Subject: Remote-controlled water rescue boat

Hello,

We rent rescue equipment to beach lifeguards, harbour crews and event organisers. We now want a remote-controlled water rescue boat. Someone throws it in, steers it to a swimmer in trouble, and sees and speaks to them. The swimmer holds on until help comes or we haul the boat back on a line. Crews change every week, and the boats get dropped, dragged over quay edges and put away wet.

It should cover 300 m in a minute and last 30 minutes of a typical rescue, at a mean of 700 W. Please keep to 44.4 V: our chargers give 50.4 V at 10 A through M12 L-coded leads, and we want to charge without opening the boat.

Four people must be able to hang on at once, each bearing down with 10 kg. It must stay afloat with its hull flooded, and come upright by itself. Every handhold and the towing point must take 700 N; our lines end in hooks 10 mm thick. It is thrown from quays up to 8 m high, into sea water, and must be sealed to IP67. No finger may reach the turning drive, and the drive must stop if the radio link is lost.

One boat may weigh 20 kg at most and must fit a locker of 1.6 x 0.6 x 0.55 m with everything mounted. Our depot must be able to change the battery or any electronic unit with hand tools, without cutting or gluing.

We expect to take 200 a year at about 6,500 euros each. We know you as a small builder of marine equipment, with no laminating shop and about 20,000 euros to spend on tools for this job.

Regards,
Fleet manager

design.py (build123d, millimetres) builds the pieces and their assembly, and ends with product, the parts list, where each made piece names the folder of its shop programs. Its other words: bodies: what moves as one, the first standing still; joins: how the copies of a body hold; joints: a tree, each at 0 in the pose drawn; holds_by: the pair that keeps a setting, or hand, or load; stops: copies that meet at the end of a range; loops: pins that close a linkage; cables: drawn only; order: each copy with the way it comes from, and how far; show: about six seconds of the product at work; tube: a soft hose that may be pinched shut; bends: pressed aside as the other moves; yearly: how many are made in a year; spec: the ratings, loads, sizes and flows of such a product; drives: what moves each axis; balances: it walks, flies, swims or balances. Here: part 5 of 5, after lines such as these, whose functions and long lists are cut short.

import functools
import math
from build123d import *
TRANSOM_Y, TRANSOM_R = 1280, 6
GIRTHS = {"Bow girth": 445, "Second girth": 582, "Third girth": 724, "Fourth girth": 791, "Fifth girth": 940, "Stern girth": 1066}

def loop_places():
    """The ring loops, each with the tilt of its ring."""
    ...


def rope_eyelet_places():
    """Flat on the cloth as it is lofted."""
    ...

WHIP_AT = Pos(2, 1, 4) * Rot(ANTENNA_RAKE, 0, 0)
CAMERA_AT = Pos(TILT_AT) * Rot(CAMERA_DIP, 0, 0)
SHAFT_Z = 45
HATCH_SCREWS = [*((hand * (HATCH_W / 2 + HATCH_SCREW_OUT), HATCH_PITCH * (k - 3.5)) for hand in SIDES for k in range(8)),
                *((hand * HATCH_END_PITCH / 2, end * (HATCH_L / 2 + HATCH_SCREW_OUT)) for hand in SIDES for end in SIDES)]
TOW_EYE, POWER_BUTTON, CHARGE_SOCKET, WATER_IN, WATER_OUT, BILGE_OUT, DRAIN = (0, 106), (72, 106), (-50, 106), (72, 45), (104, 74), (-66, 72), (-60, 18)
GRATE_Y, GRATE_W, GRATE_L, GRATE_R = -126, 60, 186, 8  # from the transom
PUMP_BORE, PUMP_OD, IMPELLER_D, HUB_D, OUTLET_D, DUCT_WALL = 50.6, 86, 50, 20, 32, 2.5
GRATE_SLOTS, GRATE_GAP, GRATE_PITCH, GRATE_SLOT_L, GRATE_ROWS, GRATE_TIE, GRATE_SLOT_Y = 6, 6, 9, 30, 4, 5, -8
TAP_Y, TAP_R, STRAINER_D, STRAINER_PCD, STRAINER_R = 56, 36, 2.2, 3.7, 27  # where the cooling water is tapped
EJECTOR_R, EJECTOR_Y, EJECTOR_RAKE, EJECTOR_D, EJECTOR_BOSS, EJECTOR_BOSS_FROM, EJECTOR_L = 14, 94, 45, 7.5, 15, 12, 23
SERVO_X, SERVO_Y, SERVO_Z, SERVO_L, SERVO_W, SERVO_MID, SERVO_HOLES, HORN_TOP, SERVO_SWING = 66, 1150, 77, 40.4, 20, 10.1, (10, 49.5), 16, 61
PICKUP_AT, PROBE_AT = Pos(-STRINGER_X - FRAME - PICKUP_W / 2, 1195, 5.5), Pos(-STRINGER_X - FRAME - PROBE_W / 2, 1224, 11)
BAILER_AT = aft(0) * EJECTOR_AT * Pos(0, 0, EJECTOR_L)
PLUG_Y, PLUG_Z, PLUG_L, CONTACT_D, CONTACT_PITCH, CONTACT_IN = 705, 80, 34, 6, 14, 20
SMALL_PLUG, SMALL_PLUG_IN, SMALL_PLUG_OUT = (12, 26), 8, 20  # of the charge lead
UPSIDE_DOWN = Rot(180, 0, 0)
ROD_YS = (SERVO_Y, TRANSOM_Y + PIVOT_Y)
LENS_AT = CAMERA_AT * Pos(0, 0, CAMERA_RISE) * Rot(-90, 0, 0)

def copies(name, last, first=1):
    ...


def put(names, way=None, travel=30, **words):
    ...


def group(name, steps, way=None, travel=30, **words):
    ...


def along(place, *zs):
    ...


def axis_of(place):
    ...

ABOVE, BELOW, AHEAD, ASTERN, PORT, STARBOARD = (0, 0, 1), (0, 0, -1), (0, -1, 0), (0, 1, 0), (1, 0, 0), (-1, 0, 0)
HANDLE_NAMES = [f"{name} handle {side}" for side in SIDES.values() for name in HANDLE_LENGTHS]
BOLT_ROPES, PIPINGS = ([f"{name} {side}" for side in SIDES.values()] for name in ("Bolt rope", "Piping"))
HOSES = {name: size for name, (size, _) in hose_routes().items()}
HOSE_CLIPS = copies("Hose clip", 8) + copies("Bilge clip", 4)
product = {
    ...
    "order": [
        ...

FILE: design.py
        put("Leak plug-1", path=[[0, 8, 0], [0, 0, 70]]), put(["Feed plug-1", "Transmitter plug-1"], path=[[0, -8, 0], [0, 0, 70]]),
        *(put(f"{name}-1", in_place="threaded") for name in HOSES),  # bent into place by hand and pushed on
        *(put(HOSE_CLIPS[2 * k:2 * k + 2], along=f"{name}-1") for k, name in enumerate(HOSES)),
        put("Battery-1", ABOVE, 140), put(copies("Battery strap", 2), in_place="tied"), put(["Battery plug-1", *copies("Battery contact", 2)], path=[[CONTACT_IN + 1, 0, 0], [0, 0, 80]]),
        put("Charge plug-1", path=[[0, SMALL_PLUG_IN + 1, 0], [0, 0, 80]]),
        *group("hatch", [put("Hatch-1"), put(["Camera socket-1", *copies("Hatch jack", 3)], BELOW), put(["Socket nut-1", *copies("Antenna jack nut", 3), "Vent stack-1"], ABOVE), put("Hull vent-1", ABOVE)], ABOVE, 40),
        put(copies("Hatch screw", len(HATCH_SCREWS)), ABOVE),
        {"group": "top", "steps": [
            put("Float-1"), put("Float core-1", in_place="poured"), put("Antenna holder-1", BELOW, 120), put("Antenna puck-1", BELOW, 170), put("Antenna post-1", BELOW, 170),
            *group("cover", [
                put("Cover-1"), put("Cover nose-1", AHEAD), put("Cover tail-1", ASTERN), put("Cover stern-1", ASTERN), put("Seam tape-1", ABOVE, 220), put("Bonnet port-1", BELOW, 70), put("Bonnet starboard-1", STARBOARD),
                put(["Skirt port-1", "Skirt starboard-1"], BELOW, 70), put([f"{name}-1" for name in PIPINGS], in_place="threaded"),
                put([f"{name}-1" for name in GIRTHS], BELOW, 240),
                *(put(f"Rope eyelet-{k + 1}", axis_of(place), 10) for k, place in enumerate(rope_eyelet_places())),
                put(copies("Skirt eyelet", 4), PORT, 10), put(copies("Skirt eyelet", 8, 5), STARBOARD, 10),
                put(["Fore band-1", "Aft band-1", "Bow strap-1", *copies("Crown strap", 2), *copies("Lacing tab", 8)], ABOVE, 60),
                *(step for k, name in enumerate(HANDLE_NAMES) for step in group(name.lower(), [put(f"{name}-1"), put(f"Grip-{k + 1}", along=f"{name}-1")], (1 - 2 * (k // 4), 0, 1), 60)),
                *(step for k, (place, _) in enumerate(loop_places(), 1) for step in group(f"ring {k}", [put(f"Ring loop-{k}"), put(f"D-ring-{k}", along=f"Ring loop-{k}")], axis_of(place), 20)),
                put("Bow lacing-1", in_place="threaded")], ABOVE, 360),
            # the plugs of whip and camera drop through the socket's hole before it is pressed in
            *group("antenna", [put("Antenna socket-1"), put("Whip antenna-1", axis_of(WHIP_AT * UPSIDE_DOWN), 120)], ABOVE),
            *group("camera", [
                put("Camera base-1"), put("Tilt insert-1", PORT),
                *group("camera head", [put("Camera ring-1"), put("Clamp insert-1", axis_of(CAMERA_AT * UPSIDE_DOWN)), put(["Camera-1", "Camera lens-1"], axis_of(LENS_AT), 80), put("Clamp screw-1", axis_of(CAMERA_AT))], ABOVE),
                put("Thumb screw-1", STARBOARD)], ABOVE),
            put(["Megaphone-1", "Megaphone aerial-1"], ABOVE),
            put(["Camera strap-1", "Megaphone strap-1"], in_place="threaded"), put(copies("Strap adjuster", 2), along="Camera strap-1"), put("Strap adjuster-3", along="Megaphone strap-1")]},
        put(["Camera plug-1", *copies("Antenna plug", 3)], ABOVE),  # they hang on the float's leads, and go on while it is held above the deck
        put("@top", ABOVE, 150),  # the bonnet is pulled over the bow, and the girths' loops pass their slots flat
        put([f"{name}-1" for name in BOLT_ROPES], in_place="threaded"), put("Drawstring-1", in_place="threaded"),
    ],
    "show": [{"move": {"impeller": 1080}, "seconds": 1.5, "steady": True},
             {"move": {"impeller": 1800, "steering servo": SERVO_SWING, "camera tilt": 16}, "seconds": 1},
             {"move": {"impeller": 3240, "steering servo": -SERVO_SWING, "camera tilt": -24}, "seconds": 2},
             {"move": {"impeller": 4320, "steering servo": 0, "camera tilt": 0}, "seconds": 1.5}],
    "spec": {"grams": 15000,
             "volts": 44.4, "watts": 700, "run_hours": 0.5, "ip": 67,  # the mean of a rescue: 4 minutes flat out at 2.2 kW and 26 at 470 W; flat out, the pack lasts 12 minutes
             # the jet's moment on the nozzle is 1.5 N m in the mean; it rises to 2.9 at full helm, where the horn nears its dead centre, so the servo holds 1.18 at most
             "work": [{"drive": "steering servo", "by": "motor", "out": "nozzle", "travel": 60, "newtons": 1500, "rated": 1450}],
             "loads": [{"on": "Tow eye-1", "newtons": 700, "way": ASTERN}, {"on": "Stern handle port-1", "newtons": 700, "way": [0.6, 0, 0.8]}],
             "flows": [{"of": "water", "bar": 1.5, "in": [0, TRANSOM_Y + GRATE_Y, 10], "out": [0, ROD_YS[1] + 36, SHAFT_Z], "bore": GRATE_GAP},
                       {"of": "water", "bar": 1.5, "in": [PUMP_BORE / 2 - 3, TRANSOM_Y + TAP_Y, SHAFT_Z], "out": [WATER_OUT[0], TRANSOM_Y + 14, WATER_OUT[1]], "bore": 2},
                       {"of": "water", "bar": 0.3, "in": list(along(PICKUP_AT, 8)[0]), "out": list(along(BAILER_AT, 3 - EJECTOR_L)[0]), "bore": 4}]},
}
